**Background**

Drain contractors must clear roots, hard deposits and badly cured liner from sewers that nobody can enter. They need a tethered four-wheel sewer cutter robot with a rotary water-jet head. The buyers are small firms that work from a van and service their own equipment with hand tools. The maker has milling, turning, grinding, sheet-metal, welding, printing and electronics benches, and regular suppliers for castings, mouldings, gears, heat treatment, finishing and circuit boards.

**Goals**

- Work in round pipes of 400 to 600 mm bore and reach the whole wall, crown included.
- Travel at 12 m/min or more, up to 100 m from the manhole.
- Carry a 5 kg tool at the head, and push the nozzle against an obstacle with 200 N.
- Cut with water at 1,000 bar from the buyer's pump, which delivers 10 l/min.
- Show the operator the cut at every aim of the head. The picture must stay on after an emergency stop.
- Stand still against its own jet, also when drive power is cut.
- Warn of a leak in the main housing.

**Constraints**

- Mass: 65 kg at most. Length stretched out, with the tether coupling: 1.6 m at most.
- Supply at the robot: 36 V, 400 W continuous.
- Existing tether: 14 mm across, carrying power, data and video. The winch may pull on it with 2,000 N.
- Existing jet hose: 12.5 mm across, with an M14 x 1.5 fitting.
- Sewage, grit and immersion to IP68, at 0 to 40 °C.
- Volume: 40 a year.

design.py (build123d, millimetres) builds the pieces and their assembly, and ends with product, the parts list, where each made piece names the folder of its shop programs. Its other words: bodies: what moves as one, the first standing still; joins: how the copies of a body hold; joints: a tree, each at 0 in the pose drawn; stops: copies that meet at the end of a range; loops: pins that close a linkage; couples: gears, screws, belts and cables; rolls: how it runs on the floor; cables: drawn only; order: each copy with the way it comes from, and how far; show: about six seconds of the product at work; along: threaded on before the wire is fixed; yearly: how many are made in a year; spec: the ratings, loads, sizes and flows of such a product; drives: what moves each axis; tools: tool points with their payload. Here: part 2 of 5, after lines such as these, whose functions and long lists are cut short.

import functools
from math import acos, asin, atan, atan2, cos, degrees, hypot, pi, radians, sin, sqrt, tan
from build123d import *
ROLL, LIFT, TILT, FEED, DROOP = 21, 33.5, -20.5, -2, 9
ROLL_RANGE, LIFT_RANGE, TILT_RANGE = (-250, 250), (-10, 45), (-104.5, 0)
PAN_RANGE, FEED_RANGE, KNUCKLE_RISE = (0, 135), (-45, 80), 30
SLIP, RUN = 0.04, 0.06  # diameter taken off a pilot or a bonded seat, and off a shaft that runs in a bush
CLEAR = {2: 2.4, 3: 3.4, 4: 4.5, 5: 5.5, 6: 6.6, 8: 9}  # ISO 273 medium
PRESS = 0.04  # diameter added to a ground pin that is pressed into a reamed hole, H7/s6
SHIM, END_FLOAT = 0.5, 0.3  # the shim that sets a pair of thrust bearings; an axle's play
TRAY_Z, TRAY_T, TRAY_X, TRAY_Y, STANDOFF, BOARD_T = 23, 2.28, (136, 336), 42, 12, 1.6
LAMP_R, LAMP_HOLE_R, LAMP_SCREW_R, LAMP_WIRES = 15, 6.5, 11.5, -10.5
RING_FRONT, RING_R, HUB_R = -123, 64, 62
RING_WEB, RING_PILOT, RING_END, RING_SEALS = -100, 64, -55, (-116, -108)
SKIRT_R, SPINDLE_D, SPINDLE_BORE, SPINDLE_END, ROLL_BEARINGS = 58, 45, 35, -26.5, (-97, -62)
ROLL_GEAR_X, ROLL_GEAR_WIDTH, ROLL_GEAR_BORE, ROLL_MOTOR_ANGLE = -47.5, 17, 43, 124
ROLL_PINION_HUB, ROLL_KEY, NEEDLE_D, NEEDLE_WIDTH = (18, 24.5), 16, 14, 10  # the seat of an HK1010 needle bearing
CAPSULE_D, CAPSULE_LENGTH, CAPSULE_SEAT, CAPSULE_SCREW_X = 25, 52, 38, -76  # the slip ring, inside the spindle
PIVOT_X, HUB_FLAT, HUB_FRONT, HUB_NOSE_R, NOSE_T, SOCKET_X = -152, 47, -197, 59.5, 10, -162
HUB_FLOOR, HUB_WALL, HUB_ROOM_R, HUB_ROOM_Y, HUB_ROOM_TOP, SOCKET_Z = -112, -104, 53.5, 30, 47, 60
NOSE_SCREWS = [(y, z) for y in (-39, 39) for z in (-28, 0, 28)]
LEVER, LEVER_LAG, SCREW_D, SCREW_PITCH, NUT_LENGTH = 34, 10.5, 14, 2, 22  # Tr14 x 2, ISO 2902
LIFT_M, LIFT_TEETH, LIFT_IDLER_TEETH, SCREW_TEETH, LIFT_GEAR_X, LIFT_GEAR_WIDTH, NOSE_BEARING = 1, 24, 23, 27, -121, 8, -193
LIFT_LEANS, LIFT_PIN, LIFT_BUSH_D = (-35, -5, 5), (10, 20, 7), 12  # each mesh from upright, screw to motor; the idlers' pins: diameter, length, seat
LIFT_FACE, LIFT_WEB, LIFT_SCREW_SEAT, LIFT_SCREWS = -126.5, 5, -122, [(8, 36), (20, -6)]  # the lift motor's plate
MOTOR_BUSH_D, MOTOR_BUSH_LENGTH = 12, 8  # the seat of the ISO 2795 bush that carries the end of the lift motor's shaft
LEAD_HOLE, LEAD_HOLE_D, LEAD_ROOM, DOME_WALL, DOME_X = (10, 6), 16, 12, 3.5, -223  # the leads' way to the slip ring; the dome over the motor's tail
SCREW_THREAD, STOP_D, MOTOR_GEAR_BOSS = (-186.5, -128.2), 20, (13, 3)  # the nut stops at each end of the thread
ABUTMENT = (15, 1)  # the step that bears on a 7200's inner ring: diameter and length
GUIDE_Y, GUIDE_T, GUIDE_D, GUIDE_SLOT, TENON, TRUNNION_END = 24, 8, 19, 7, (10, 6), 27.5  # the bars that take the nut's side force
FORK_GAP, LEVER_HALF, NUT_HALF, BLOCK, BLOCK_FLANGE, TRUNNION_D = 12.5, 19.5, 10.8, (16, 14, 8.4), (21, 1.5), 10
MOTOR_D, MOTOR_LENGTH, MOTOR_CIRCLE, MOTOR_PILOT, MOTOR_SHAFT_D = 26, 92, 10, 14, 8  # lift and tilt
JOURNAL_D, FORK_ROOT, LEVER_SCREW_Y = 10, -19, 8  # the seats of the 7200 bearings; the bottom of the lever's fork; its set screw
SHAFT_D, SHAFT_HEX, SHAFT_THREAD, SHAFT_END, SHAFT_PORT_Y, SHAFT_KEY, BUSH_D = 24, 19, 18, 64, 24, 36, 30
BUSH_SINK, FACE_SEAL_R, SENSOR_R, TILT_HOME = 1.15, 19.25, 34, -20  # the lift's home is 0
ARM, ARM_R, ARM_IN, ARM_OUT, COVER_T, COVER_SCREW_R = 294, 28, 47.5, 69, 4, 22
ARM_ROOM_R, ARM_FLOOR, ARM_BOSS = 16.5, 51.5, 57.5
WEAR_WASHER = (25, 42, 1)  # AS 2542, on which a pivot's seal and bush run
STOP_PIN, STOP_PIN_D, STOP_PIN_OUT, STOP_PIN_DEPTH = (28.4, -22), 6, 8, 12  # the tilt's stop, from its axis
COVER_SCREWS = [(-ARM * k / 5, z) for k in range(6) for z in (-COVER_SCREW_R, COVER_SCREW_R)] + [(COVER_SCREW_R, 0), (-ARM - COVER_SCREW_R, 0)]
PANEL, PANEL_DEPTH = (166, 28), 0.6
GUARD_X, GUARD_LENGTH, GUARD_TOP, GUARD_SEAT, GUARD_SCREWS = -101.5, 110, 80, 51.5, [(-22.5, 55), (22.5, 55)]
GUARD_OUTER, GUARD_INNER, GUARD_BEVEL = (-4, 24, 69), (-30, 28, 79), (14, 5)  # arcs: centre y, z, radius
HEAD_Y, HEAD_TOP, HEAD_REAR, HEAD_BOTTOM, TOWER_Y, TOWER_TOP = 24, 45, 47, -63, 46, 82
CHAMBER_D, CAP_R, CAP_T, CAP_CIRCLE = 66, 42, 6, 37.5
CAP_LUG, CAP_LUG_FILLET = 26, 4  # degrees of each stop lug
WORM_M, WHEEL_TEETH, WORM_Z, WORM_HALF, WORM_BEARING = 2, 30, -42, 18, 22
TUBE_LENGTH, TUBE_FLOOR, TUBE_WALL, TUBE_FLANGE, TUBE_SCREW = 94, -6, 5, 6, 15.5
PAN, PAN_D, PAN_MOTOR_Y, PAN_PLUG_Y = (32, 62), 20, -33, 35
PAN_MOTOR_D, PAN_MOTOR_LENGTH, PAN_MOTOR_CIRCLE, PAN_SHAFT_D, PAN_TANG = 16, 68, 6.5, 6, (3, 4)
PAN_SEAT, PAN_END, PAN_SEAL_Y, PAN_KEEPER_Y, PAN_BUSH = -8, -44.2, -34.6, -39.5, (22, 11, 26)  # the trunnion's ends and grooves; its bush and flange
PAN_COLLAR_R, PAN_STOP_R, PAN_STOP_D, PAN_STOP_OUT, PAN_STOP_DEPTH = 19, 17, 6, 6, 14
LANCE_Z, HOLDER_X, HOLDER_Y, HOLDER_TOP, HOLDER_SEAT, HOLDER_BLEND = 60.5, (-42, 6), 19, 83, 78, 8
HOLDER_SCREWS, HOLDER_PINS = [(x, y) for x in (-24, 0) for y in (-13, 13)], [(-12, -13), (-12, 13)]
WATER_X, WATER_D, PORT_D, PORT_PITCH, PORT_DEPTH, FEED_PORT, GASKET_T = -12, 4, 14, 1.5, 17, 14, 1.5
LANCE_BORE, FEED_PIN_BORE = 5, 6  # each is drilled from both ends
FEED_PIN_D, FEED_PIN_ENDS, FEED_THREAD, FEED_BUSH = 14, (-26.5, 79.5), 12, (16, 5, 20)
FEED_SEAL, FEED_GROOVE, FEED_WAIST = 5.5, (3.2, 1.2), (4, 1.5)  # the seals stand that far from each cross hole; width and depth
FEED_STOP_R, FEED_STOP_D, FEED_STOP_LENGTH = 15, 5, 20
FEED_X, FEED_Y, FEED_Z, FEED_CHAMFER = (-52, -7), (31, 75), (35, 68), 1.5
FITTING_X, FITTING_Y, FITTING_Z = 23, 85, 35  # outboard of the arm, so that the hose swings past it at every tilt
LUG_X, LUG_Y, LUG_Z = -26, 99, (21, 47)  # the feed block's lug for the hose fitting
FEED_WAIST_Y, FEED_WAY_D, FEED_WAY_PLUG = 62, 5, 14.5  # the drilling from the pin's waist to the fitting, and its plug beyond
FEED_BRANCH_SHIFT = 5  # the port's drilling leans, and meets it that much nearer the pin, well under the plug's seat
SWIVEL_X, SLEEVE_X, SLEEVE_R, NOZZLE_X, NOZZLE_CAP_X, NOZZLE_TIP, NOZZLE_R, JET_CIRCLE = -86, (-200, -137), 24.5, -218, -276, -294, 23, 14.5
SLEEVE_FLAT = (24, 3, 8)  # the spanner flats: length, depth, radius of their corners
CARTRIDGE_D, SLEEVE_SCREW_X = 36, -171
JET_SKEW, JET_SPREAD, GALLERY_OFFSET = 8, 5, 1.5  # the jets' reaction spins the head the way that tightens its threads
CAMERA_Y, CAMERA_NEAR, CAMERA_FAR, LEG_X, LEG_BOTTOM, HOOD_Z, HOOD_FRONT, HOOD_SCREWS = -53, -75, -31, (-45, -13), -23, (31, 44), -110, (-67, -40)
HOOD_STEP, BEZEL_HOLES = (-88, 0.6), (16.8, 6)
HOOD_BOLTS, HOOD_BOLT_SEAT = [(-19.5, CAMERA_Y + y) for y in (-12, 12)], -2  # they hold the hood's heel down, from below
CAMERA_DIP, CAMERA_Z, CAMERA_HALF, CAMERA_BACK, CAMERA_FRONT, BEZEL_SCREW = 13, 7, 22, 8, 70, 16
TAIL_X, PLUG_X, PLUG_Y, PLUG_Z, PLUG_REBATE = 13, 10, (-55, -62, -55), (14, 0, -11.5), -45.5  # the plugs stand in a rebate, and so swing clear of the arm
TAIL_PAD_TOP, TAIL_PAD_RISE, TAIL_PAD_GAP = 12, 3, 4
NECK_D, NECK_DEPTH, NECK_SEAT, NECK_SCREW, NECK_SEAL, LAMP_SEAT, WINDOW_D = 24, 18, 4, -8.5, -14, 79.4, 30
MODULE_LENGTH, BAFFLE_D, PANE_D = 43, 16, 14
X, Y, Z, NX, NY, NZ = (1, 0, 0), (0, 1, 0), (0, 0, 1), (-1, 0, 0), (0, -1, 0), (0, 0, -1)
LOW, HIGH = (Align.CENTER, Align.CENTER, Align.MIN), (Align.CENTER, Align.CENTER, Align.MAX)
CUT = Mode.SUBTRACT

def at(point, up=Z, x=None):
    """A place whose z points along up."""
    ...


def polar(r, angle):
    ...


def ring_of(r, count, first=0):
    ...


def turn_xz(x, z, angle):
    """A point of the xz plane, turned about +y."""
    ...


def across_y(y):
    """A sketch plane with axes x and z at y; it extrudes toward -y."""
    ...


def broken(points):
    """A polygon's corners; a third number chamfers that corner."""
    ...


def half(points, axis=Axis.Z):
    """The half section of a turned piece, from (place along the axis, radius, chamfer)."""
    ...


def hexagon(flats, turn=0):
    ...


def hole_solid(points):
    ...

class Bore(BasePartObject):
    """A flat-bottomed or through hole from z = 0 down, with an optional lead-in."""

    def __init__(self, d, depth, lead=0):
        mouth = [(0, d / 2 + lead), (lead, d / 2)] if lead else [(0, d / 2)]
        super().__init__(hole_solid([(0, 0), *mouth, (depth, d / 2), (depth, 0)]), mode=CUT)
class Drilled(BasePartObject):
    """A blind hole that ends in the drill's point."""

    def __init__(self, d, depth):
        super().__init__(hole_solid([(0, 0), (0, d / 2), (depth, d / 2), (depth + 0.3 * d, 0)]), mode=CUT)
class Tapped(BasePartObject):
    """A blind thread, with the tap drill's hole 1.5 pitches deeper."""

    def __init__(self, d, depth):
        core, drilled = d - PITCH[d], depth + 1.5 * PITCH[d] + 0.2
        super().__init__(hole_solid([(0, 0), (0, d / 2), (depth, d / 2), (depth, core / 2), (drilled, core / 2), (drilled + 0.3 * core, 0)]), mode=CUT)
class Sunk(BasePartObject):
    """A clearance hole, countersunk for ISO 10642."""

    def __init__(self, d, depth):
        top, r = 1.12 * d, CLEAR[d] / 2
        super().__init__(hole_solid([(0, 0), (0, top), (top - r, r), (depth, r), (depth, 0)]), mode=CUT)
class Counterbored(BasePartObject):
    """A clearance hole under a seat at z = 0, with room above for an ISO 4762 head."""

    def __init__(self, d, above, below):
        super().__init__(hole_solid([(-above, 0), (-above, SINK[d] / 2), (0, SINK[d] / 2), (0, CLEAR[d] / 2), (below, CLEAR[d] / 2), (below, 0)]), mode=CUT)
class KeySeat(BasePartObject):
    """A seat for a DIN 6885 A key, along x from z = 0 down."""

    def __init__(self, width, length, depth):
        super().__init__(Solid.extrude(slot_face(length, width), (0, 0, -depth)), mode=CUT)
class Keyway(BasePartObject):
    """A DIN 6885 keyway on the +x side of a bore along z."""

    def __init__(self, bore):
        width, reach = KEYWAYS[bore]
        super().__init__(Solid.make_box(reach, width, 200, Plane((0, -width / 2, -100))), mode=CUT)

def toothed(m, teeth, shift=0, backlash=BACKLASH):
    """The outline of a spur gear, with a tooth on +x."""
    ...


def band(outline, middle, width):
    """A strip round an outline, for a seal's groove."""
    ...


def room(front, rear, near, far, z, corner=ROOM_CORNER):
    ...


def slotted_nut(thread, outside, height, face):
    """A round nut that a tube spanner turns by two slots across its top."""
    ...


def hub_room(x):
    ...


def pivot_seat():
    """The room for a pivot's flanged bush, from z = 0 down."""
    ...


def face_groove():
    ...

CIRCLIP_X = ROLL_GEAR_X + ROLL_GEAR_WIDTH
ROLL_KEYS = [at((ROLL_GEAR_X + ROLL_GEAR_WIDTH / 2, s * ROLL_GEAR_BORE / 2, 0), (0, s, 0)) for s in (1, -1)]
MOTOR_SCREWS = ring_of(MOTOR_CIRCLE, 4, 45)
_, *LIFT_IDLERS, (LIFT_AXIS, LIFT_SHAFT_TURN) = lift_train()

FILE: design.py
def make_roll_hub():
    r, gear, shoulder, capsule = SPINDLE_D / 2, (ROLL_GEAR_BORE - SLIP) / 2, RING_FRONT - 0.5, CAPSULE_D / 2 + 0.05
    with BuildPart() as part:
        revolve(half([(HUB_FRONT, 0), (HUB_FRONT, HUB_NOSE_R), (-180, HUB_R), (shoulder, HUB_R, 0.5), (shoulder, SKIRT_R), (RING_WEB - 0.5, SKIRT_R, 1.5), (RING_WEB - 0.5, 24.5),
                      (ROLL_BEARINGS[0], 24.5), (ROLL_BEARINGS[0], r), (RING_END - 2, r), (RING_END - 2, gear), (RING_END + 0.5, gear), (RING_END + 0.5, r), (ROLL_GEAR_X, r),
                      (ROLL_GEAR_X, gear), (CIRCLIP_X, gear), (CIRCLIP_X, 20.25), (CIRCLIP_X + 1.85, 20.25), (CIRCLIP_X + 1.85, gear), (SPINDLE_END, gear, 0.5),
                      (SPINDLE_END, SPINDLE_BORE / 2, 0.8), (HUB_WALL + CAPSULE_SEAT, SPINDLE_BORE / 2), (HUB_WALL + CAPSULE_SEAT, capsule, 0.8), (HUB_WALL, capsule), (HUB_WALL, 0)], Axis.X), Axis.X)
        extrude(hub_room(HUB_FRONT), HUB_FLOOR - HUB_FRONT, mode=CUT)
        sides = [at((PIVOT_X, s * HUB_FLAT, 0), (0, s, 0)) for s in (1, -1)]
        with Locations(*sides):
            with Locations(((HUB_FRONT - 1 + RING_FRONT) / 2 - PIVOT_X, 0)):
                Box(RING_FRONT - HUB_FRONT + 1, 2 * HUB_R, HUB_R, align=LOW, mode=CUT)
            add(pivot_seat(), mode=CUT)
            add(Solid.revolve(face_groove().face(), 360, Axis.Z), mode=CUT)
        with Locations(at((PIVOT_X - SENSOR_R, HUB_FLAT, 0), Y)):
            Bore(6, 3)
        with Locations(at((HUB_FLOOR, *LIFT_AXIS), NX)):
            Bore(MOTOR_BUSH_D, MOTOR_BUSH_LENGTH + 1)  # the bush is pressed in flush
        with Locations(*[at((HUB_FLOOR, *axis), NX) for axis, _ in LIFT_IDLERS]):
            Drilled(LIFT_PIN[0], LIFT_PIN[2])
        with Locations(*[at((HUB_FLOOR, y, z), NX) for y, z in LIFT_SCREWS]):
            Tapped(4, 7)
        with Locations(at((HUB_FLOOR, 0, -LEVER), NX)):
            Bore(30, 9)
            Bore(22, 9.6)
        with Locations(*[at((HUB_FLOOR, s * GUIDE_Y, -LEVER), NX) for s in (1, -1)]):
            Bore(TENON[0], TENON[1] + 1)
        with Locations(at((HUB_FLOOR, *LEAD_HOLE), NX)):
            Bore(LEAD_HOLE_D, HUB_WALL + 1 - HUB_FLOOR)
        with Locations((CAPSULE_SCREW_X, 0, r)):
            Bore(4, r)
        with Locations(*[at((HUB_FRONT, y, z), NX) for y, z in NOSE_SCREWS]):
            Tapped(4, 7.5)
        with Locations((SOCKET_X, 0, HUB_R)):
            Bore(24, HUB_R - SOCKET_Z)
            Bore(16, HUB_R - HUB_ROOM_TOP)
        with Locations(*ROLL_KEYS):
            KeySeat(6, ROLL_KEY, 2.5)
    return part.part


def dome_outline(r, x):
    """Round the lift motor's tail, and the lead that leaves its side."""
    with BuildSketch(Plane.YZ.offset(x)) as outline:
        with Locations((LIFT_AXIS[0] + LEAD_ROOM / 2, LIFT_AXIS[1])):
            SlotCenterToCenter(LEAD_ROOM, 2 * r)
    return outline.sketch


DOME_R, DOME_FLOOR = MOTOR_D / 2 + 1, LIFT_FACE - MOTOR_LENGTH - 1.5


def make_nose_cover():
    front = HUB_FRONT - NOSE_T
    with BuildPart() as part:
        with BuildSketch(Plane.YZ.offset(HUB_FRONT)) as outline:
            Circle(HUB_NOSE_R)
            Rectangle(2 * HUB_FLAT, 2 * HUB_R, mode=Mode.INTERSECT)
            fillet(outline.vertices(), 5)
        extrude(amount=-NOSE_T)
        chamfer(part.faces().sort_by(Axis.X)[0].edges(), 3)
        extrude(dome_outline(DOME_R + DOME_WALL, DOME_X), front - DOME_X)
        chamfer(part.faces().sort_by(Axis.X)[0].edges(), 1.5)
        with BuildSketch(Plane.YZ.offset(HUB_FRONT)):  # the spigot leaves out the motor's corner
            add(Plane.YZ.to_local_coords(Face(hub_room(0).wire().offset_2d(-0.05))))
            with Locations((LIFT_AXIS[0] + LEAD_ROOM + DOME_R + 3, LIFT_AXIS[1] - DOME_R - 3)):
                RectangleRounded(HUB_R, HUB_R, 9, align=(Align.MAX, Align.MIN), mode=CUT)
        extrude(amount=NOSE_BEARING - HUB_FRONT)
        extrude(dome_outline(DOME_R, DOME_FLOOR), HUB_FRONT - DOME_FLOOR, mode=CUT)
        extrude(band(hub_room(HUB_FRONT).face(), 2.4, 2), 1.15, dir=NX, mode=CUT)
        with Locations(at((NOSE_BEARING, 0, -LEVER), X)):
            Bore(30, 9 + SHIM, lead=0.4)
            Bore(22, 9.6 + SHIM)
        with Locations(*[at((NOSE_BEARING, s * GUIDE_Y, -LEVER), X) for s in (1, -1)]):
            Bore(TENON[0], TENON[1] + 1)
        with Locations(*[at((front, y, z), NX) for y, z in NOSE_SCREWS]):
            Sunk(4, NOSE_T)
    return part.part


# ================================================================ lift drive
def lift_gear(teeth, bore, boss, front, step=0, back=0):
    """Its teeth stand on z = 0, with a boss before them, and a step behind them if it bears on a bearing."""
    with BuildPart() as part:
        extrude(toothed(LIFT_M, teeth), LIFT_GEAR_WIDTH)
        Cylinder(boss / 2, LIFT_GEAR_WIDTH + front, align=LOW)
        if back:
            Cylinder(step / 2, back, align=HIGH)
        with Locations((0, 0, LIFT_GEAR_WIDTH + front)):
            Bore(bore, back + LIFT_GEAR_WIDTH + front, lead=0.3)
        Keyway(bore)
    return part.part


def make_motor_gear():
    return lift_gear(LIFT_TEETH, MOTOR_SHAFT_D, *MOTOR_GEAR_BOSS)


def make_screw_gear():
    """Its long boss is the nut's rear stop."""
    return lift_gear(SCREW_TEETH, JOURNAL_D, STOP_D, LIFT_GEAR_X - SCREW_THREAD[1], *ABUTMENT)


def make_lift_idler():
    with BuildPart() as part:
        extrude(toothed(LIFT_M, LIFT_IDLER_TEETH), LIFT_GEAR_WIDTH)
        with Locations((0, 0, LIFT_GEAR_WIDTH)):
            Bore(LIFT_BUSH_D, LIFT_GEAR_WIDTH, lead=0.3)
    return part.part


def make_lift_motor_plate():
    """It stands on the hub's floor, and its web reaches over the gears. The idlers' pins locate it, and it shuts them in."""
    left, top, web = 1 - HUB_ROOM_Y, HUB_ROOM_TOP - 1, LIFT_FACE + LIFT_WEB
    with BuildPart() as part:
        with BuildSketch(Plane.YZ.offset(LIFT_FACE)) as outline:
            Polygon((left, -21.5), (-10, -21.5), (2, -12), (26, -12), (26, 12), (14, top), (left, top), align=None)
            fillet(outline.vertices().sort_by_distance((left, top))[1:], 6)
            fillet(outline.vertices().sort_by_distance((left, top))[0], 9)
        extrude(amount=HUB_FLOOR - LIFT_FACE)
        with Locations((web, 0, 0)):
            Box(HUB_R, HUB_R, 2 * HUB_R, align=(Align.MIN, Align.MAX, Align.CENTER), mode=CUT)
        with Locations(at((web, *LIFT_AXIS), X)):
            Bore(MOTOR_PILOT, LIFT_WEB)
            with Locations(*MOTOR_SCREWS):
                Sunk(3, LIFT_WEB)
        with Locations(*[at((web, *axis), X) for axis, _ in LIFT_IDLERS]):
            Bore(LIFT_PIN[0] + 0.03, LIFT_PIN[1] - LIFT_PIN[2] - (HUB_FLOOR - web) + 0.2)
        with Locations(at((LIFT_FACE, *LEAD_HOLE), NX)):
            Bore(LEAD_HOLE_D, HUB_FLOOR - LIFT_FACE, lead=1)
        with Locations(*[at((LIFT_SCREW_SEAT, y, z), NX) for y, z in LIFT_SCREWS]):
            Counterbored(4, LIFT_SCREW_SEAT - LIFT_FACE, HUB_FLOOR - LIFT_SCREW_SEAT)
    return part.part


def make_stop_collar():
    """The nut's front stop."""
    length, bore, (step, back) = SCREW_THREAD[0] - NOSE_BEARING, JOURNAL_D / 2 + 0.05, ABUTMENT
    with BuildPart() as part:
        revolve(half([(0, bore, 0.3), (0, step / 2, 0.3), (back, step / 2), (back, STOP_D / 2, 0.3), (length, STOP_D / 2, 0.3), (length, bore, 0.3)]), Axis.Z)
    return part.part


LIFT_GEAR_BACK, SCREW_KEY = LIFT_GEAR_X + LIFT_GEAR_WIDTH, (SCREW_THREAD[1] + HUB_FLOOR) / 2


def make_lead_screw():
    (front, rear), r, journal, seat = SCREW_THREAD, SCREW_D / 2, JOURNAL_D / 2, (JOURNAL_D - SLIP) / 2
    with BuildPart() as part:
        revolve(half([(NOSE_BEARING - 9, 0), (NOSE_BEARING - 9, journal, 0.5), (front, journal), (front, r, 0.5), (rear, r, 0.5), (rear, seat), (HUB_FLOOR + 9, seat, 0.5), (HUB_FLOOR + 9, 0)], Axis.X), Axis.X)
        with Locations((SCREW_KEY, 0, journal)):
            KeySeat(3, 14, 1.8)
    return part.part


def make_lift_nut():
    """The slide blocks turn on its trunnions, whose flat ends run in the guides."""
    body, pin, end = NUT_HALF, (TRUNNION_D - RUN) / 2, TRUNNION_END
    with BuildPart() as part:
        revolve(half([(-end, 0), (-end, pin, 0.5), (-body, pin), (-body, 14, 0.5), (body, 14, 0.5), (body, pin), (end, pin, 0.5), (end, 0)]), Axis.Z)
        Box(NUT_LENGTH, 40, 2 * end, mode=Mode.INTERSECT)
        with Locations(*[at((0, y * (GUIDE_SLOT - RUN + TRUNNION_D) / 2, z * LEVER_HALF), (0, 0, z)) for y in (1, -1) for z in (1, -1)]):
            Box(NUT_LENGTH, TRUNNION_D, end, align=LOW, mode=CUT)
        with Locations(at((NUT_LENGTH / 2, 0, 0), X)):
            Bore(SCREW_D, NUT_LENGTH)
    return part.part


def make_nut_guide():
    """A slotted bar between the hub's floor and the nose cover."""
    front, rear, r, tenon = NOSE_BEARING + 0.2, HUB_FLOOR, GUIDE_D / 2, (TENON[0] - SLIP) / 2
    with BuildPart() as part:
        revolve(half([(front - TENON[1], 0), (front - TENON[1], tenon, 0.8), (front, tenon), (front, r, 0.5), (rear, r, 0.5), (rear, tenon), (rear + TENON[1], tenon, 0.8), (rear + TENON[1], 0)], Axis.X), Axis.X)
        Box(-4 * front, GUIDE_T, 2 * GUIDE_D, mode=Mode.INTERSECT)
        with BuildSketch(Plane.XZ):
            with Locations((sum(SCREW_THREAD) / 2, 0)):
                SlotOverall(SCREW_THREAD[1] - SCREW_THREAD[0] - GUIDE_SLOT, GUIDE_SLOT)
        extrude(amount=GUIDE_T, both=True, mode=CUT)
    return part.part


def make_slide_block():
    with BuildPart() as part:
        with BuildSketch():
            RectangleRounded(BLOCK[0] - RUN, BLOCK[1], 1)
        extrude(amount=BLOCK[2])
        with BuildSketch():
            RectangleRounded(BLOCK_FLANGE[0], BLOCK[1], 1)
        extrude(amount=BLOCK_FLANGE[1])
        with Locations((0, 0, BLOCK[2])):
            Bore(TRUNNION_D, BLOCK[2])
    return part.part


def make_lift_lever():
    tip, prong = 48.5, BLOCK[0] / 2 + 7
    with BuildPart() as part:
        with BuildSketch(across_y(LEVER_HALF)) as outline:
            Circle(18)
            Polygon((-prong, 0), (-prong, 4 - tip), (4 - prong, -tip), (prong - 4, -tip), (prong, 4 - tip), (prong, 0), align=None)
            fillet([v for v in outline.vertices() if -12 < v.Y < -8], 7)
            with Locations((0, -tip)):
                RectangleRounded(BLOCK[0], 2 * (tip - 21), 5.7, mode=CUT)
            Circle(SHAFT_D / 2, mode=CUT)
        extrude(amount=2 * LEVER_HALF)
        with Locations((0, 0, FORK_ROOT)):
            Box(40, 2 * FORK_GAP, 40, align=HIGH, mode=CUT)
        with Locations(at((0, 0, 0), Y, Z)):
            Keyway(SHAFT_D)
        with Locations(at((-18, LEVER_SCREW_Y, 0), NX)):
            Bore(5, 18)
    return part.part


def make_pivot_shaft():
    """The lift and the tilt joint share it. Its axis is z; key seat and cable ports face +x."""
    r, corner, thread = (SHAFT_D - SLIP) / 2, SHAFT_HEX / sqrt(3) - 0.2, SHAFT_THREAD / 2
    end = [(ARM_IN, r, 0.3), (ARM_IN, corner), (ARM_BOSS - 1.5, corner), (ARM_BOSS - 1.5, 8.3), (ARM_BOSS + 0.5, 8.3), (ARM_BOSS + 0.5, thread), (SHAFT_END, thread, 0.7), (SHAFT_END, 5, 1)]
    with BuildPart() as part:
        revolve(half([(-z, *rest) for z, *rest in end[::-1]] + end), Axis.Z)
        for s in (1, -1):
            with BuildSketch(Plane.XY.offset(s * ARM_IN)):
                Circle(SHAFT_D)
                Polygon(*hexagon(SHAFT_HEX - RUN), align=None, mode=CUT)
            extrude(amount=s * (ARM_BOSS - ARM_IN), mode=CUT)
        with Locations(at((SHAFT_D / 2, 0, 0), X, Z)):
            KeySeat(6, SHAFT_KEY, 3.5)
            with Locations((-SHAFT_PORT_Y, 0), (SHAFT_PORT_Y, 0)):
                Bore(7, SHAFT_D / 2)
    return part.part


def make_pivot_nut():
    return slotted_nut(SHAFT_THREAD, 29, 6, 27)


# ================================================================ arm
def arm_outline(r, y):
    with BuildSketch(across_y(y)) as outline:
        with Locations((-ARM / 2, 0)):
            SlotCenterToCenter(ARM, 2 * r)
    return outline.sketch


ARM_HEXAGON = hexagon(SHAFT_HEX, 90 + LEVER_LAG)


def arm_side(sensor_x):
    """The far side of the arm, with its home sensor's thread at sensor_x."""
    with BuildPart() as part:
        extrude(arm_outline(ARM_R, ARM_OUT), ARM_OUT - ARM_IN)
        chamfer(part.faces().sort_by(Axis.Y)[0].edges(), 0.5)
        extrude(arm_outline(ARM_ROOM_R, ARM_OUT), ARM_OUT - ARM_BOSS, mode=CUT)
        with BuildSketch(across_y(ARM_BOSS)):
            with Locations((-ARM / 2, 0)):
                RectangleRounded(ARM - 42, 2 * ARM_ROOM_R, 8.5)
        extrude(amount=ARM_BOSS - ARM_FLOOR, mode=CUT)
        extrude(band(arm_outline(ARM_ROOM_R, ARM_OUT).face(), 2.1, 2), 1.15, dir=NY, mode=CUT)
        with BuildSketch(across_y(ARM_BOSS)):
            with Locations((0, 0), (-ARM, 0)):
                Polygon(*ARM_HEXAGON, align=None)
        extrude(amount=ARM_BOSS - ARM_IN, mode=CUT)
        with Locations(*[at((x, ARM_OUT, z), Y) for x, z in COVER_SCREWS]):
            Tapped(3, 5)
        with Locations(at((sensor_x, ARM_FLOOR, 0), Y)):
            Bore(8, ARM_FLOOR - ARM_IN)
        with BuildSketch(across_y(ARM_IN + WEAR_WASHER[2])):
            with Locations((0, 0), (-ARM, 0)):
                Circle(WEAR_WASHER[1] / 2 + 0.1)
                Circle(WEAR_WASHER[0] / 2 - 0.1, mode=CUT)
        extrude(amount=WEAR_WASHER[2], mode=CUT)
        with Locations(at((STOP_PIN[0] - ARM, ARM_IN, STOP_PIN[1]), NY)):
            Drilled(STOP_PIN_D, STOP_PIN_DEPTH + 1)
        with Locations(*[(GUARD_X + x, y, ARM_R) for x, y in GUARD_SCREWS]):
            Tapped(5, 7.7)
    return part.part


def make_far_arm_side():
    return arm_side(-SENSOR_R)


def make_near_arm_side():
    with BuildPart() as part:
        add(arm_side(SENSOR_R - ARM))
        mirror(about=Plane.XZ, mode=Mode.REPLACE)
    return part.part


def make_arm_cover():
    with BuildPart() as part:
        with BuildSketch():
            with Locations((-ARM / 2, 0)):
                SlotCenterToCenter(ARM, 2 * ARM_R)
        extrude(amount=COVER_T)
        chamfer(part.faces().sort_by(Axis.Z)[-1].edges(), 2.2)
        extrude(room((-ARM - PANEL[0]) / 2, (PANEL[0] - ARM) / 2, -PANEL[1] / 2, PANEL[1] / 2, COVER_T, 9), -PANEL_DEPTH, mode=CUT)
        with Locations(*[(x, y, COVER_T) for x, y in COVER_SCREWS]):
            Sunk(3, COVER_T)
    return part.part


def guard_profile():
    """Places along the guard, and radii about the centre of its outer arc."""
    end, (run, drop), r = GUARD_LENGTH / 2, GUARD_BEVEL, GUARD_OUTER[2]
    return [(-end, r - drop), (run - end, r), (end - run, r), (end, r - drop)]


def make_arm_guard():
    end = GUARD_LENGTH / 2
    with BuildPart() as part:
        with Locations((0, *GUARD_OUTER[:2])):
            add(Solid.revolve(half([(-end, 0), *guard_profile(), (end, 0)], Axis.X).face(), 360, Axis.X))
        with Locations((0, GUARD_TOP / 2, ARM_R)):
            Box(GUARD_LENGTH, GUARD_TOP, GUARD_TOP - ARM_R, align=LOW, mode=Mode.INTERSECT)
        with Locations((0, *GUARD_INNER[:2])):
            Cylinder(GUARD_INNER[2], GUARD_LENGTH, rotation=(0, 90, 0), mode=CUT)
        with Locations(*[(x, y, GUARD_SEAT) for x, y in GUARD_SCREWS]):
            Counterbored(5, GUARD_TOP - GUARD_SEAT, GUARD_SEAT - ARM_R)
    return part.part


# ================================================================ head: x runs back along the lance, from the tilt axis
CAP_SCREWS = ring_of(CAP_CIRCLE, 4, 45)
TUBE_SCREWS = [(x, y) for x in (-TUBE_SCREW, TUBE_SCREW) for y in (-TUBE_SCREW, TUBE_SCREW)]
PAN_STOP = Vector(PAN) + Vector(polar(PAN_STOP_R, LIFT + TILT - sum(PAN_RANGE) / 2))
TOWER_FACE = FEED_X[1] + 2  # the tower leans back, square to the feed block
TOWER_CHIN = 65  # below this it is upright, so that the feed block's corners swing past


def make_head_housing():
    lean = lambda z: (TOWER_FACE - z * sin(radians(TILT))) / cos(radians(TILT))
    tower = [(HEAD_REAR, 69), turn_xz(TOWER_FACE + 9, TOWER_TOP, -TILT), turn_xz(TOWER_FACE, TOWER_TOP, -TILT)]
    with BuildPart() as part:
        with BuildSketch(across_y(HEAD_Y)) as outline:
            Polygon((-44, HEAD_TOP), (-44, -16), (-35, -40), (-35, HEAD_BOTTOM + 3), (-32, HEAD_BOTTOM), (HEAD_REAR, HEAD_BOTTOM), *tower, (lean(HEAD_TOP), HEAD_TOP), align=None)
            fillet(outline.vertices().sort_by_distance((lean(HEAD_TOP), HEAD_TOP))[0], 6.5)
        extrude(amount=2 * HEAD_Y)
        with BuildSketch(across_y(TOWER_Y)):
            Polygon((HEAD_REAR, HEAD_TOP + 5), *tower, (lean(TOWER_CHIN), TOWER_CHIN), (lean(TOWER_CHIN), HEAD_TOP + 5), align=None)
        extrude(amount=TOWER_Y - HEAD_Y)
        for s in (1, -1):
            with Locations(at((0, s * HEAD_Y, 0), (0, s, 0))):
                Bore(CHAMBER_D, HEAD_Y, lead=0.6)
                with Locations(*CAP_SCREWS):
                    Tapped(4, 7.5)
        with Locations(at((HEAD_REAR, 0, WORM_Z), X)):
            Bore(30, HEAD_REAR + WORM_BEARING + 9, lead=0.4)
            Bore(22, HEAD_REAR + WORM_BEARING + 9.6)
            with Locations(*TUBE_SCREWS):
                Tapped(4, 8)
        with Locations(at((PAN[0], TOWER_Y, PAN[1]), Y)):
            Bore(18, 7.6)
            Bore(17, 9.3)
            Bore(PAN_MOTOR_D + 0.5, TOWER_Y - PAN_SEAT)
        with Locations(at((PAN[0], -HEAD_Y, PAN[1]), NY)):
            Bore(PAN_D, HEAD_Y + PAN_SEAT, lead=0.4)
        with Locations(at((PAN_STOP.X, -HEAD_Y, PAN_STOP.Y), NY)):
            Drilled(PAN_STOP_D, PAN_STOP_DEPTH + 1)
        with Locations(at((HEAD_REAR, PAN_PLUG_Y, PAN[1]), X)):
            Bore(8, HEAD_REAR - PAN[0])
        with Locations(*[(x, y, HEAD_TOP) for x, y in HOLDER_SCREWS]):
            Tapped(4, 8.2)
    return part.part


CAP_HUB = HUB_FLAT - HEAD_Y
LUG_TOP, LUG_FACE = CAP_HUB - 1, degrees(atan2(*STOP_PIN[::-1]) + asin(STOP_PIN_D / 2 / hypot(*STOP_PIN))) + TILT_RANGE[1]


def make_head_cap():
    """The arm side's stop pin runs between its two lugs."""
    pilot = (CHAMBER_D - 2 * RUN) / 2
    with BuildPart() as part:
        revolve(half([(-5, 20), (-5, pilot, 0.6), (-3.2, pilot), (-3.2, 31.8), (-1.2, 31.8), (-1.2, pilot), (0, pilot), (0, CAP_R), (CAP_T, CAP_R, 0.3), (CAP_T, 24), (CAP_HUB, 24, 0.5),
                      (CAP_HUB, 0), (CAP_T, 0), (CAP_T, 20)]), Axis.Z)
        with BuildSketch(Plane.XY.offset(CAP_T)) as lugs:
            Polygon((0, 0), polar(2 * CAP_R, LUG_FACE), polar(2 * CAP_R, LUG_FACE + CAP_LUG), align=None)
            mirror(about=Plane.YZ)
            Circle(CAP_R - 0.3, mode=Mode.INTERSECT)
            Circle(24)
            fillet([v for v in lugs.vertices() if hypot(v.X, v.Y) < 25 and v.Y < -1], CAP_LUG_FILLET)
        extrude(amount=LUG_TOP - CAP_T)
        with Locations((0, 0, CAP_HUB)):
            add(pivot_seat(), mode=CUT)
            add(Solid.revolve(face_groove().face(), 360, Axis.Z), mode=CUT)
        with Locations(*[(x, y, CAP_T) for x, y in CAP_SCREWS]):
            Sunk(4, CAP_T)
        with Locations((*polar(SENSOR_R, TILT_HOME), LUG_TOP)):
            Bore(6, 3)
    return part.part


TUBE_THREAD, TUBE_PILOT = 30, HEAD_REAR - WORM_BEARING - 9 - SHIM
TUBE_LAND, TUBE_CAP_DEPTH = 2.5, 7  # the plain mouth on which the cap's O-ring seals


def make_motor_tube():
    pilot, bore, land = (30 - SLIP) / 2, MOTOR_D / 2 + 0.25, TUBE_THREAD / 2 + 0.2
    with BuildPart() as part:
        revolve(half([(-TUBE_PILOT, 13), (-TUBE_PILOT, pilot, 0.5), (0, pilot), (0, 28), (TUBE_FLANGE, 28), (TUBE_FLANGE, 17), (TUBE_LENGTH, 17, 0.4), (TUBE_LENGTH, land, 0.4),
                      (TUBE_LENGTH - TUBE_LAND, land), (TUBE_LENGTH - TUBE_LAND, TUBE_THREAD / 2), (TUBE_LENGTH - 10, TUBE_THREAD / 2), (TUBE_LENGTH - 10, bore),
                      (TUBE_FLOOR, bore), (TUBE_FLOOR, MOTOR_PILOT / 2), (TUBE_FLOOR - TUBE_WALL, MOTOR_PILOT / 2), (TUBE_FLOOR - TUBE_WALL, 13)]), Axis.Z)
        Box(42, 42, 3 * TUBE_LENGTH, mode=Mode.INTERSECT)
        revolve(half([(0, 16.25), (1.15, 16.25), (1.15, 18.25), (0, 18.25)]), Axis.Z, mode=CUT)
        with Locations(*[(x, y, TUBE_FLANGE) for x, y in TUBE_SCREWS]):
            Bore(CLEAR[4], TUBE_FLANGE)
        with Locations(*[(x, y, TUBE_FLOOR) for x, y in MOTOR_SCREWS]):
            Bore(CLEAR[3], TUBE_WALL)
    return part.part


def make_tube_cap():
    r = TUBE_THREAD / 2
    with BuildPart() as part:
        revolve(half([(0, 4), (0, 9), (-TUBE_CAP_DEPTH, 9), (-TUBE_CAP_DEPTH, r, 0.6), (-TUBE_LAND, r), (-TUBE_LAND, r - 1), (0, r - 1), (0, 17), (5, 17, 1), (5, 4)]), Axis.Z)
        with Locations((-12, 0, 5), (12, 0, 5)):
            Drilled(3, 2.5)
    return part.part


PAN_MOTOR_SCREWS, PAN_SCREW_SEAT = ring_of(PAN_MOTOR_CIRCLE, 2, 90), PAN_END + 2.2


def make_camera_trunnion():
    """Pressed into the head, whose y is its axis z. The pan motor lies inside, and the camera turns on it."""
    r, seat, bore, hole = (PAN_D - RUN) / 2, (PAN_D + PRESS) / 2, PAN_MOTOR_D / 2 + 0.05, PAN_SHAFT_D / 2 + 0.25
    grooves = [p for y, side in ((PAN_KEEPER_Y, 1.6), (PAN_SEAL_Y, 1)) for p in ((y - side, r), (y - side, 8.8), (y + side, 8.8), (y + side, r))]
    with BuildPart() as part:
        revolve(half([(PAN_END, hole), (PAN_END, r, 0.6), *grooves, (-HEAD_Y, r), (-HEAD_Y + 0.2, seat), (PAN_SEAT, seat, 0.5), (PAN_SEAT, bore, 0.4), (PAN_MOTOR_Y, bore), (PAN_MOTOR_Y, hole)]), Axis.Z)
        with Locations(*[at((x, y, PAN_SCREW_SEAT), NZ) for x, y in PAN_MOTOR_SCREWS]):
            Counterbored(2, PAN_SCREW_SEAT - PAN_END, PAN_MOTOR_Y - PAN_SCREW_SEAT)
    return part.part


# ================================================================ water jet
def port(depth=PORT_DEPTH):
    """An M14 x 1.5 pressure port with a flat seat for a copper washer, from z = 0 down."""
    core = (PORT_D - PORT_PITCH) / 2
    return hole_solid([(0, 0), (0, PORT_D / 2), (depth - 3, PORT_D / 2), (depth - 3, core), (depth, core), (depth, 0)])


def make_lance_holder():
    front, rear = HOLDER_X
    with BuildPart() as part:
        with BuildSketch(across_y(HOLDER_Y)) as outline:
            Polygon((front, HEAD_TOP), (rear, HEAD_TOP), (rear, HOLDER_TOP), (front + 10, HOLDER_TOP), (front, HOLDER_TOP - 9), align=None)
            fillet(outline.vertices().sort_by_distance((front + 10, HOLDER_TOP))[0], HOLDER_BLEND)
        extrude(amount=2 * HOLDER_Y)
        chamfer(part.faces().sort_by(Axis.Y)[0].edges(), 0.8)
        with Locations(at((front, 0, LANCE_Z), NX)):
            add(port(), mode=CUT)
            Bore(WATER_D, WATER_X - front)
        with Locations(at((WATER_X, HOLDER_Y, LANCE_Z), Y)):
            Bore(FEED_PIN_D, 2 * HOLDER_Y, lead=0.8)
        with Locations(*[(x, y, HOLDER_SEAT) for x, y in HOLDER_SCREWS]):
            Counterbored(4, HOLDER_TOP - HOLDER_SEAT, HOLDER_SEAT - HEAD_TOP)
        with Locations(*[(x, y, HOLDER_TOP) for x, y in HOLDER_PINS]):
            Drilled(4, 4)
    return part.part


FEED_BORE = turn_xz(WATER_X, LANCE_Z, TILT)  # the feed block swings on its pin, so that the hose stays along the arm as the head tilts
FEED_COLLAR, FEED_CLIP = FEED_Y[0] - 1.1, FEED_Y[1] + 1.1
# At each end of its swing a pin in the block lands on the head's top, before the hose can wind round the swivel
FEED_LANDING, FEED_STOP_Y = degrees(asin((LANCE_Z - HEAD_TOP - FEED_STOP_D / 2) / FEED_STOP_R)), HOLDER_Y + 1
FEED_STOPS = [Vector(FEED_BORE) + Vector(polar(FEED_STOP_R, landing + end - TILT)) for landing, end in zip((180 + FEED_LANDING, -FEED_LANDING), FEED_RANGE)]
FEED_SEALS, FEED_TAP = [y + s * FEED_SEAL for y in (0, FEED_WAIST_Y) for s in (-1, 1)], (8, 7, FEED_WAY_D)
FEED_PLUG_SINK = 0.2 * (FEED_PIN_BORE - FEED_WAY_D)  # a plug's cone goes further into the pin's wider bore
# The drilling leaves the pin's bore between two seals, and slants out to meet the fitting's port
FEED_LEAN = -37
FEED_INLET = Vector(FEED_BORE[0], FEED_WAIST_Y, FEED_BORE[1]) + Vector(cos(radians(FEED_LEAN)), 0, sin(radians(FEED_LEAN))) * FEED_PIN_D / 2
FEED_JUNCTION = Vector(FEED_BORE[0] + (FITTING_Z - FEED_BORE[1]) / tan(radians(FEED_LEAN)), FITTING_Y, FITTING_Z)
FEED_WAY = FEED_JUNCTION - FEED_INLET
FEED_MOUTH = at(FEED_JUNCTION + FEED_WAY.normalized() * FEED_WAY_PLUG, tuple(FEED_WAY.normalized()))
FEED_PORT_FLOOR = Vector(FITTING_X - FEED_PORT, FITTING_Y, FITTING_Z)
FEED_BRANCH = FEED_PORT_FLOOR - FEED_JUNCTION + FEED_WAY.normalized() * FEED_BRANCH_SHIFT


def make_feed_pin():
    """The hollow pin of the feed's swivel, clamped in the lance holder. Its axis z is the head's y; both ends are plugged."""
    (near, far), seat, r, thread = FEED_PIN_ENDS, (FEED_PIN_D - SLIP) / 2, (FEED_PIN_D - RUN) / 2, FEED_THREAD / 2
    groove = lambda y, rim, width, depth: [(y - width / 2, rim), (y - width / 2, FEED_PIN_D / 2 - depth), (y + width / 2, FEED_PIN_D / 2 - depth), (y + width / 2, rim)]
    passage = lambda y, rim: groove(y - FEED_SEAL, rim, *FEED_GROOVE) + groove(y, rim, *FEED_WAIST) + groove(y + FEED_SEAL, rim, *FEED_GROOVE)
    with BuildPart() as part:
        revolve(half([(near, FEED_PIN_BORE / 2), (near, thread, 0.6), (-HOLDER_Y - 1, thread), (-HOLDER_Y - 1, thread - 0.7), (1 - HOLDER_Y, thread - 0.7), (1 - HOLDER_Y, seat, 0.5), *passage(0, seat),
                      (HOLDER_Y, seat), (HOLDER_Y, FEED_BUSH[2] / 2, 0.3), (FEED_COLLAR, FEED_BUSH[2] / 2, 0.3), (FEED_COLLAR, r), *passage(FEED_WAIST_Y, r), *groove(FEED_CLIP + 0.55, r, 1.1, 0.3),
                      (far, r, 0.8), (far, FEED_PIN_BORE / 2)]), Axis.Z)
        with Locations(at((0, 0, near), NZ), (0, 0, far)):
            Tapped(*FEED_TAP[:2])
        with Locations(*[at((FEED_PIN_D / 2, 0, y), X) for y in (0, FEED_WAIST_Y)]):
            Bore(3, FEED_PIN_D)
    return part.part


def make_feed_block():
    with BuildPart() as part:
        with BuildSketch(across_y(FEED_Y[1])):
            with Locations((sum(FEED_X) / 2, sum(FEED_Z) / 2)):
                RectangleRounded(FEED_X[1] - FEED_X[0], FEED_Z[1] - FEED_Z[0], 2)
        extrude(amount=FEED_Y[1] - FEED_Y[0])
        chamfer(part.faces().sort_by(Axis.Y)[0].edges(), FEED_CHAMFER)
        with BuildSketch(across_y(LUG_Y)):
            Polygon(*broken([(LUG_X, LUG_Z[0], 13), (FITTING_X, LUG_Z[0], 2), (FITTING_X, LUG_Z[1], 2), (LUG_X, LUG_Z[1], 5)]), align=None)
        extrude(amount=LUG_Y - FEED_Y[1])
        with Locations(*[at((FEED_BORE[0], y, FEED_BORE[1]), up) for y, up in zip(FEED_Y, (NY, Y))]):
            Bore(FEED_PIN_D, FEED_Y[1] - FEED_Y[0])
            Bore(FEED_BUSH[0], FEED_BUSH[1] + 0.2, lead=0.3)
        with Locations(at((FITTING_X, FITTING_Y, FITTING_Z), X)):
            add(port(FEED_PORT), mode=CUT)
        with Locations(at(FEED_PORT_FLOOR, tuple(FEED_BRANCH.normalized())) * Pos(0, 0, 1)):
            Drilled(WATER_D, FEED_BRANCH.length + 1)
        with Locations(FEED_MOUTH * Pos(0, 0, FEED_WAY_PLUG + 0.6)):
            Drilled(FEED_TAP[0] + 2, FEED_WAY_PLUG)
        with Locations(FEED_MOUTH):
            Tapped(*FEED_TAP[:2])
            Drilled(FEED_WAY_D, FEED_WAY_PLUG + FEED_WAY.length + 3)
        with Locations(*[at((stop.X, FEED_Y[0], stop.Y), NY) for stop in FEED_STOPS]):
            Drilled(FEED_STOP_D, FEED_STOP_Y + FEED_STOP_LENGTH - FEED_Y[0])
        with Locations((-36, 41, FEED_Z[1]), (-22, 52, FEED_Z[1])):
            Drilled(2.5, 2.5)
    return part.part

LANCE_X = (SWIVEL_X - PORT_DEPTH + GASKET_T, HOLDER_X[0] + PORT_DEPTH - GASKET_T)


def make_lance():
    (front, rear), r = LANCE_X, PORT_D / 2
    with BuildPart() as part:
        revolve(half([(front, LANCE_BORE / 2), (front, 5.8, 0.3), (front + 3, 5.8), (front + 3, r, 0.8), (rear - 3, r, 0.8), (rear - 3, 5.8), (rear, 5.8, 0.3), (rear, LANCE_BORE / 2)], Axis.X), Axis.X)
    return part.part


FLUTES = ring_of(SLEEVE_R + 4.8, 10)


def make_swivel_sleeve():
    (front, rear), (length, depth, corner), across = SLEEVE_X, SLEEVE_FLAT, SLEEVE_R / 2
    with BuildPart() as part:
        revolve(half([(front, 8), (front, SLEEVE_R, 4), (rear, SLEEVE_R, 3), (rear, CARTRIDGE_D / 2 + 0.05, 0.5), (front + 4, CARTRIDGE_D / 2 + 0.05), (front + 4, 8)], Axis.X), Axis.X)
        with Locations(*[at((rear, y, z), X) for y, z in FLUTES]):
            Bore(13, 30)
        for s in (1, -1):
            extrude(room(front - length, front + length, -across, across, s * (SLEEVE_R - depth), corner), s * 2 * depth, mode=CUT)
        with Locations(*[at((front, y, z), NX) for y, z in ring_of(13.5, 4, 45)]):
            Bore(5, 4)
        with Locations(at((SLEEVE_SCREW_X, 0, -SLEEVE_R), NZ)):
            Bore(5, SLEEVE_R)
    return part.part


NECK_LENGTH, NECK_CONE = 18, 4.5
STUB_D, STUB_THREAD, STUB_DEPTH = 20, (2.7, 23), 30  # the cap's thread


def make_nozzle_body():
    neck = NOZZLE_X - NECK_LENGTH
    with BuildPart() as part:
        revolve(half([(NOZZLE_CAP_X, 0), (NOZZLE_CAP_X, NOZZLE_R, 0.6), (neck, NOZZLE_R, NECK_CONE), (neck, 14.5), (NOZZLE_X, 14.5, 2), (NOZZLE_X, 0)], Axis.X), Axis.X)
        with Locations(at((NOZZLE_X, 0, 0), X)):
            add(port(), mode=CUT)
            Bore(WATER_D + 2, NOZZLE_X - NOZZLE_CAP_X)
        with Locations(at((NOZZLE_CAP_X, 0, 0), NX)):
            Bore(STUB_D, STUB_THREAD[1] + 1)
            Bore(STUB_D - PORT_PITCH, STUB_THREAD[1] + 4)
            Bore(PORT_D - PORT_PITCH, STUB_DEPTH)
        with Locations(*[at((neck + 8, y, z), (0, y, z), X) for y, z in ring_of(14.5, 4)]):
            Drilled(3.5, 3)
        with Locations(at((NOZZLE_CAP_X + 6, *polar(NOZZLE_R, 140)), (0, *polar(1, 140)), X)):
            Drilled(3.5, 3)
    return part.part


GALLERY_X, JET_ANGLES = NOZZLE_CAP_X - 5.5, (50, 170, 290)
JET_WAY = Vector(-1, tan(radians(JET_SPREAD)), -tan(radians(JET_SKEW))) * (GALLERY_X - NOZZLE_TIP)  # from a gallery to the face
JET_SEATS = [Rot(angle, 0, 0) * at(Vector(NOZZLE_TIP, JET_CIRCLE, GALLERY_OFFSET + JET_WAY.Z), tuple(JET_WAY.normalized())) * Pos(0, 0, 1) for angle in JET_ANGLES]
GALLERY_MOUTHS = [Rot(angle, 0, 0) * at((GALLERY_X, NOZZLE_R, GALLERY_OFFSET), Y) for angle in JET_ANGLES]
JET_TAP, SIDE_TAP = (6, 7, 2), (5, 5.5, 2.5)  # thread, its depth, and the bore on whose edge the cone seals


def make_nozzle_cap():
    """Three jets cut ahead. The galleries that feed them are drilled from the side, and plugged."""
    (near, far), end = (NOZZLE_CAP_X + v for v in STUB_THREAD), NOZZLE_CAP_X + STUB_DEPTH - GASKET_T
    with BuildPart() as part:
        revolve(half([(NOZZLE_TIP, 0), (NOZZLE_TIP, NOZZLE_R, 2.5), (NOZZLE_CAP_X - 0.3, NOZZLE_R, 0.6), (NOZZLE_CAP_X - 0.3, 8.9), (near, 8.9), (near, STUB_D / 2),
                      (far, STUB_D / 2, 1), (far, 5.8), (end, 5.8, 0.3), (end, 0)], Axis.X), Axis.X)
        with Locations(at((end, 0, 0), X)):
            Drilled(WATER_D + 2, end - GALLERY_X + 2)
        with Locations(*GALLERY_MOUTHS):
            Tapped(*SIDE_TAP[:2])
            Bore(SIDE_TAP[0], SIDE_TAP[1], lead=1)
            Bore(SIDE_TAP[2], NOZZLE_R - 1)
        with Locations(*JET_SEATS):
            Tapped(*JET_TAP[:2])
            Drilled(JET_TAP[2], JET_WAY.length + 0.5)
        with Locations(Rot(JET_ANGLES[0] - 60, 0, 0) * at((NOZZLE_CAP_X - 8, NOZZLE_R, 0), Y)):
            Drilled(3.5, 3)  # for a pin spanner
    return part.part


# ================================================================ camera: level, from its pan axis
LENS = at((LEG_X[0], CAMERA_Y, CAMERA_Z), (-cos(radians(CAMERA_DIP)), 0, -sin(radians(CAMERA_DIP))), Y)
GALLERY_D, JUNCTION, PAN_FACE, PAN_FLOOR = 12, (-2, -57), -HEAD_Y - 1.1, PAN_END - 0.3
TAIL_SIDE = CAMERA_NEAR + 6


def make_camera_carrier():
    front, step = LEG_X
    with BuildPart() as part:
        with BuildSketch(Plane.XY.offset(LEG_BOTTOM)):
            Polygon((front, CAMERA_NEAR), (step, CAMERA_NEAR), (step, CAMERA_FAR), (front, CAMERA_FAR), align=None)
        extrude(amount=HOOD_Z[0] - LEG_BOTTOM)
        with BuildSketch(Plane.YZ.offset(step)):
            Polygon((TAIL_SIDE - TAIL_PAD_RISE, LEG_BOTTOM + 4), (CAMERA_FAR, LEG_BOTTOM + 4), (CAMERA_FAR, HOOD_Z[1] - 4), (CAMERA_FAR - 4, HOOD_Z[1]), (CAMERA_NEAR + 3, HOOD_Z[1]),
                    (CAMERA_NEAR + 3, 29), (TAIL_SIDE, 21), (TAIL_SIDE, TAIL_PAD_TOP + 4), (TAIL_SIDE - TAIL_PAD_RISE, TAIL_PAD_TOP), align=None)
        extrude(amount=TAIL_X - step)
        with Locations((PLUG_X, PLUG_REBATE, 0)):
            Box(TAIL_X, -CAMERA_NEAR, 4 * HOOD_Z[1], align=(Align.MIN, Align.MAX, Align.CENTER), mode=CUT)
        with BuildSketch(across_y(TAIL_SIDE)):  # the gap between the leg and the pad on the tail's side
            Polygon((step, LEG_BOTTOM), (step + TAIL_PAD_GAP, LEG_BOTTOM), (step + TAIL_PAD_GAP, 21), (step, 21), align=None)
        extrude(amount=TAIL_PAD_RISE, mode=CUT)
        with BuildSketch(across_y(PAN_FACE)):  # the head's stop pin runs in the collar's notch
            Circle(PAN_COLLAR_R)
            notch = 2 * (PAN_STOP_R - TAIL_X)
            sweep = PAN_RANGE[1] - PAN_RANGE[0] - 2 * degrees((notch - PAN_STOP_D) / 2 / PAN_STOP_R)
            SlotArc(CenterArc((0, 0), PAN_STOP_R, -sweep / 2, sweep, mode=Mode.PRIVATE), notch, mode=CUT)
        extrude(amount=PAN_FACE - CAMERA_FAR)
        with Locations(at((0, PAN_FACE, 0), Y)):
            Bore(PAN_BUSH[0], PAN_BUSH[1] + 0.2, lead=0.3)
            Bore(PAN_D + 0.2, PAN_FACE - PAN_FLOOR)
        with BuildSketch(across_y(PAN_FLOOR)):
            SlotCenterToCenter(PAN_SHAFT_D, PAN_TANG[0])
        extrude(amount=PAN_TANG[1], mode=CUT)
        with Locations(at((0, PAN_KEEPER_Y, LEG_BOTTOM + 4), NZ)):
            Bore(3, -LEG_BOTTOM - 4)
        with Locations(at((*JUNCTION, LEG_BOTTOM + 4), NZ)):
            Drilled(GALLERY_D - 1, 44)
            Bore(GALLERY_D, 5.6)
        for y, z, d in zip(PLUG_Y, PLUG_Z, (12, 8, 8)):
            with Locations(at((PLUG_X, y, z), X)):
                Bore(d, 6.5)
                Bore(d - 1, PLUG_X - JUNCTION[0])
        with Locations(LENS * Pos(0, 0, -NECK_SEAT)):
            Cylinder(NECK_D / 2 + 4.5, 2 * NECK_SEAT, align=LOW, mode=CUT)
            Bore(NECK_D, NECK_DEPTH + 0.5 - NECK_SEAT, lead=0.6)
            Bore(10, 41)
        with Locations(LENS * at((CAMERA_NEAR - CAMERA_Y, 0, NECK_SCREW), NX)):
            Bore(4, CAMERA_Y - CAMERA_NEAR)
        with Locations((HOOD_SCREWS[1], CAMERA_Y, HOOD_Z[0])):
            Tapped(3, 6.5)
        with Locations(*[at((x, y, HOOD_BOLT_SEAT), NZ) for x, y in HOOD_BOLTS]):
            Counterbored(4, HOOD_BOLT_SEAT - LEG_BOTTOM, HOOD_Z[0] - HOOD_BOLT_SEAT)
    return part.part


def make_camera_hood():
    with BuildPart() as part:
        with BuildSketch(Plane.XY.offset(HOOD_Z[0])) as outline:
            Polygon((HOOD_FRONT, CAMERA_NEAR), (LEG_X[1], CAMERA_NEAR), (LEG_X[1], CAMERA_FAR - 3), (HOOD_FRONT, CAMERA_FAR - 3), align=None)
            fillet(outline.vertices().group_by(Axis.X)[0], 6)
        extrude(amount=HOOD_Z[1] - HOOD_Z[0])
        chamfer(part.faces().sort_by(Axis.Z)[-1].edges(), 1.5)
        with Locations((HOOD_STEP[0], CAMERA_Y, HOOD_Z[1])):
            Box(-HOOD_FRONT, -CAMERA_NEAR, HOOD_STEP[1], align=(Align.MAX, Align.CENTER, Align.MAX), mode=CUT)
        with Locations((HOOD_SCREWS[0], CAMERA_Y, HOOD_Z[1])):
            Bore(CLEAR[3], HOOD_Z[1] - HOOD_Z[0])
        with Locations((HOOD_SCREWS[1], CAMERA_Y, HOOD_Z[1] - 6.5)):
            Counterbored(3, 6.5, HOOD_Z[1] - HOOD_Z[0] - 6.5)
        with Locations(*[at((x, y, HOOD_Z[0]), NZ) for x, y in HOOD_BOLTS]):
            Tapped(4, 8.2)
    return part.part


BEZEL_SCREWS = [(x, y) for x in (-BEZEL_SCREW, BEZEL_SCREW) for y in (-BEZEL_SCREW, BEZEL_SCREW)]
LAMP_SCREWS = ring_of(LAMP_SCREW_R, 2)


def faceted(size, corner):
    return broken([(size, size, corner), (-size, size, corner), (-size, -size, corner), (size, -size, corner)])


def make_camera_housing():
    """Its axis z looks forward from the carrier's face."""
    neck = (NECK_D - SLIP) / 2
    with BuildPart() as part:
        with BuildSketch(Plane.XY.offset(CAMERA_BACK)):
            Polygon(*faceted(CAMERA_HALF - 1, 4.5), align=None)
        extrude(amount=CAMERA_FRONT - CAMERA_BACK)
        revolve(half([(-NECK_DEPTH, 0), (-NECK_DEPTH, neck, 0.6), (NECK_SEAL - 1, neck), (NECK_SEAL - 1, 10.8), (NECK_SEAL + 1, 10.8), (NECK_SEAL + 1, neck),
                      (CAMERA_BACK, neck), (CAMERA_BACK, 0)]), Axis.Z)
        with Locations(at((-NECK_D / 2, 0, NECK_SCREW), NX)):
            Drilled(4.2, 1)  # the set screw's seat, outside the seal
        revolve(half([(CAMERA_FRONT, 0), (CAMERA_FRONT, LAMP_R), (LAMP_SEAT, LAMP_R, 0.3), (LAMP_SEAT, 0)]), Axis.Z)  # it holds the lamps at the window, and takes their heat
        with Locations((0, 0, LAMP_SEAT)):
            Bore(19.1, LAMP_SEAT - CAMERA_BACK - 12)
            Bore(10, LAMP_SEAT + NECK_DEPTH)
        with Locations(*[(x, y, CAMERA_FRONT) for x, y in BEZEL_SCREWS]):
            Tapped(3, 7)
        with Locations(*[(x, y, LAMP_SEAT) for x, y in LAMP_SCREWS]):
            Tapped(2, 4.5)
        with Locations((0, LAMP_WIRES, LAMP_SEAT)):
            Drilled(6, MODULE_LENGTH + 2)
    return part.part


BEZEL_T, BEZEL_NOSE, BEZEL_SEAT, WINDOW_SEAT, WINDOW_T = 12, 18, 6, 13.5, 3


def make_camera_bezel():
    with BuildPart() as part:
        with BuildSketch():
            Polygon(*faceted(CAMERA_HALF + 1, 8), align=None)
        extrude(amount=BEZEL_T)
        revolve(half([(BEZEL_T, 0), (BEZEL_T, 19), (BEZEL_NOSE, 19, 0.8), (BEZEL_NOSE, 0)]), Axis.Z)
        with Locations((0, 0, BEZEL_NOSE)):
            Bore(WINDOW_D + 0.1, BEZEL_NOSE - WINDOW_SEAT, lead=0.5)
            Bore(WINDOW_D - 2.5, BEZEL_NOSE)
            with PolarLocations(*BEZEL_HOLES):
                Drilled(1.5, 1.5)
        with Locations(at((0, 0, 0), NZ)):
            Bore(2 * LAMP_R + 0.4, WINDOW_SEAT - 1.5, lead=0.5)
        revolve(half([(0, 17.75), (1.15, 17.75), (1.15, 19.75), (0, 19.75)]), Axis.Z, mode=CUT)
        with Locations(*[(x, y, BEZEL_SEAT) for x, y in BEZEL_SCREWS]):
            Counterbored(3, BEZEL_T - BEZEL_SEAT, BEZEL_SEAT)
    return part.part


BAFFLE = (LAMP_SEAT + BOARD_T + 0.2, CAMERA_FRONT + WINDOW_SEAT + 1, CAMERA_FRONT + WINDOW_SEAT + WINDOW_T + 0.5)  # back, seat of the pane, front


def make_lens_baffle():
    """It passes through the lamps' window and holds the lens's own pane, so that no lamp light reaches the lens through the glass."""
    (back, seat, front), r, bore, pane = BAFFLE, BAFFLE_D / 2, LAMP_HOLE_R - 0.2, PANE_D / 2 + 0.05
    with BuildPart() as part:
        revolve(half([(back, bore, 0.3), (back, r, 0.3), (front, r), (front, pane), (seat, pane), (seat, bore)]), Axis.Z)
    return part.part


def make_lamp_board():
    with BuildPart() as part:
        with BuildSketch():
            Circle(LAMP_R)
            Circle(LAMP_HOLE_R, mode=CUT)
            with Locations(*LAMP_SCREWS):
                Circle(1.1, mode=CUT)
        extrude(amount=BOARD_T)
    return part.part
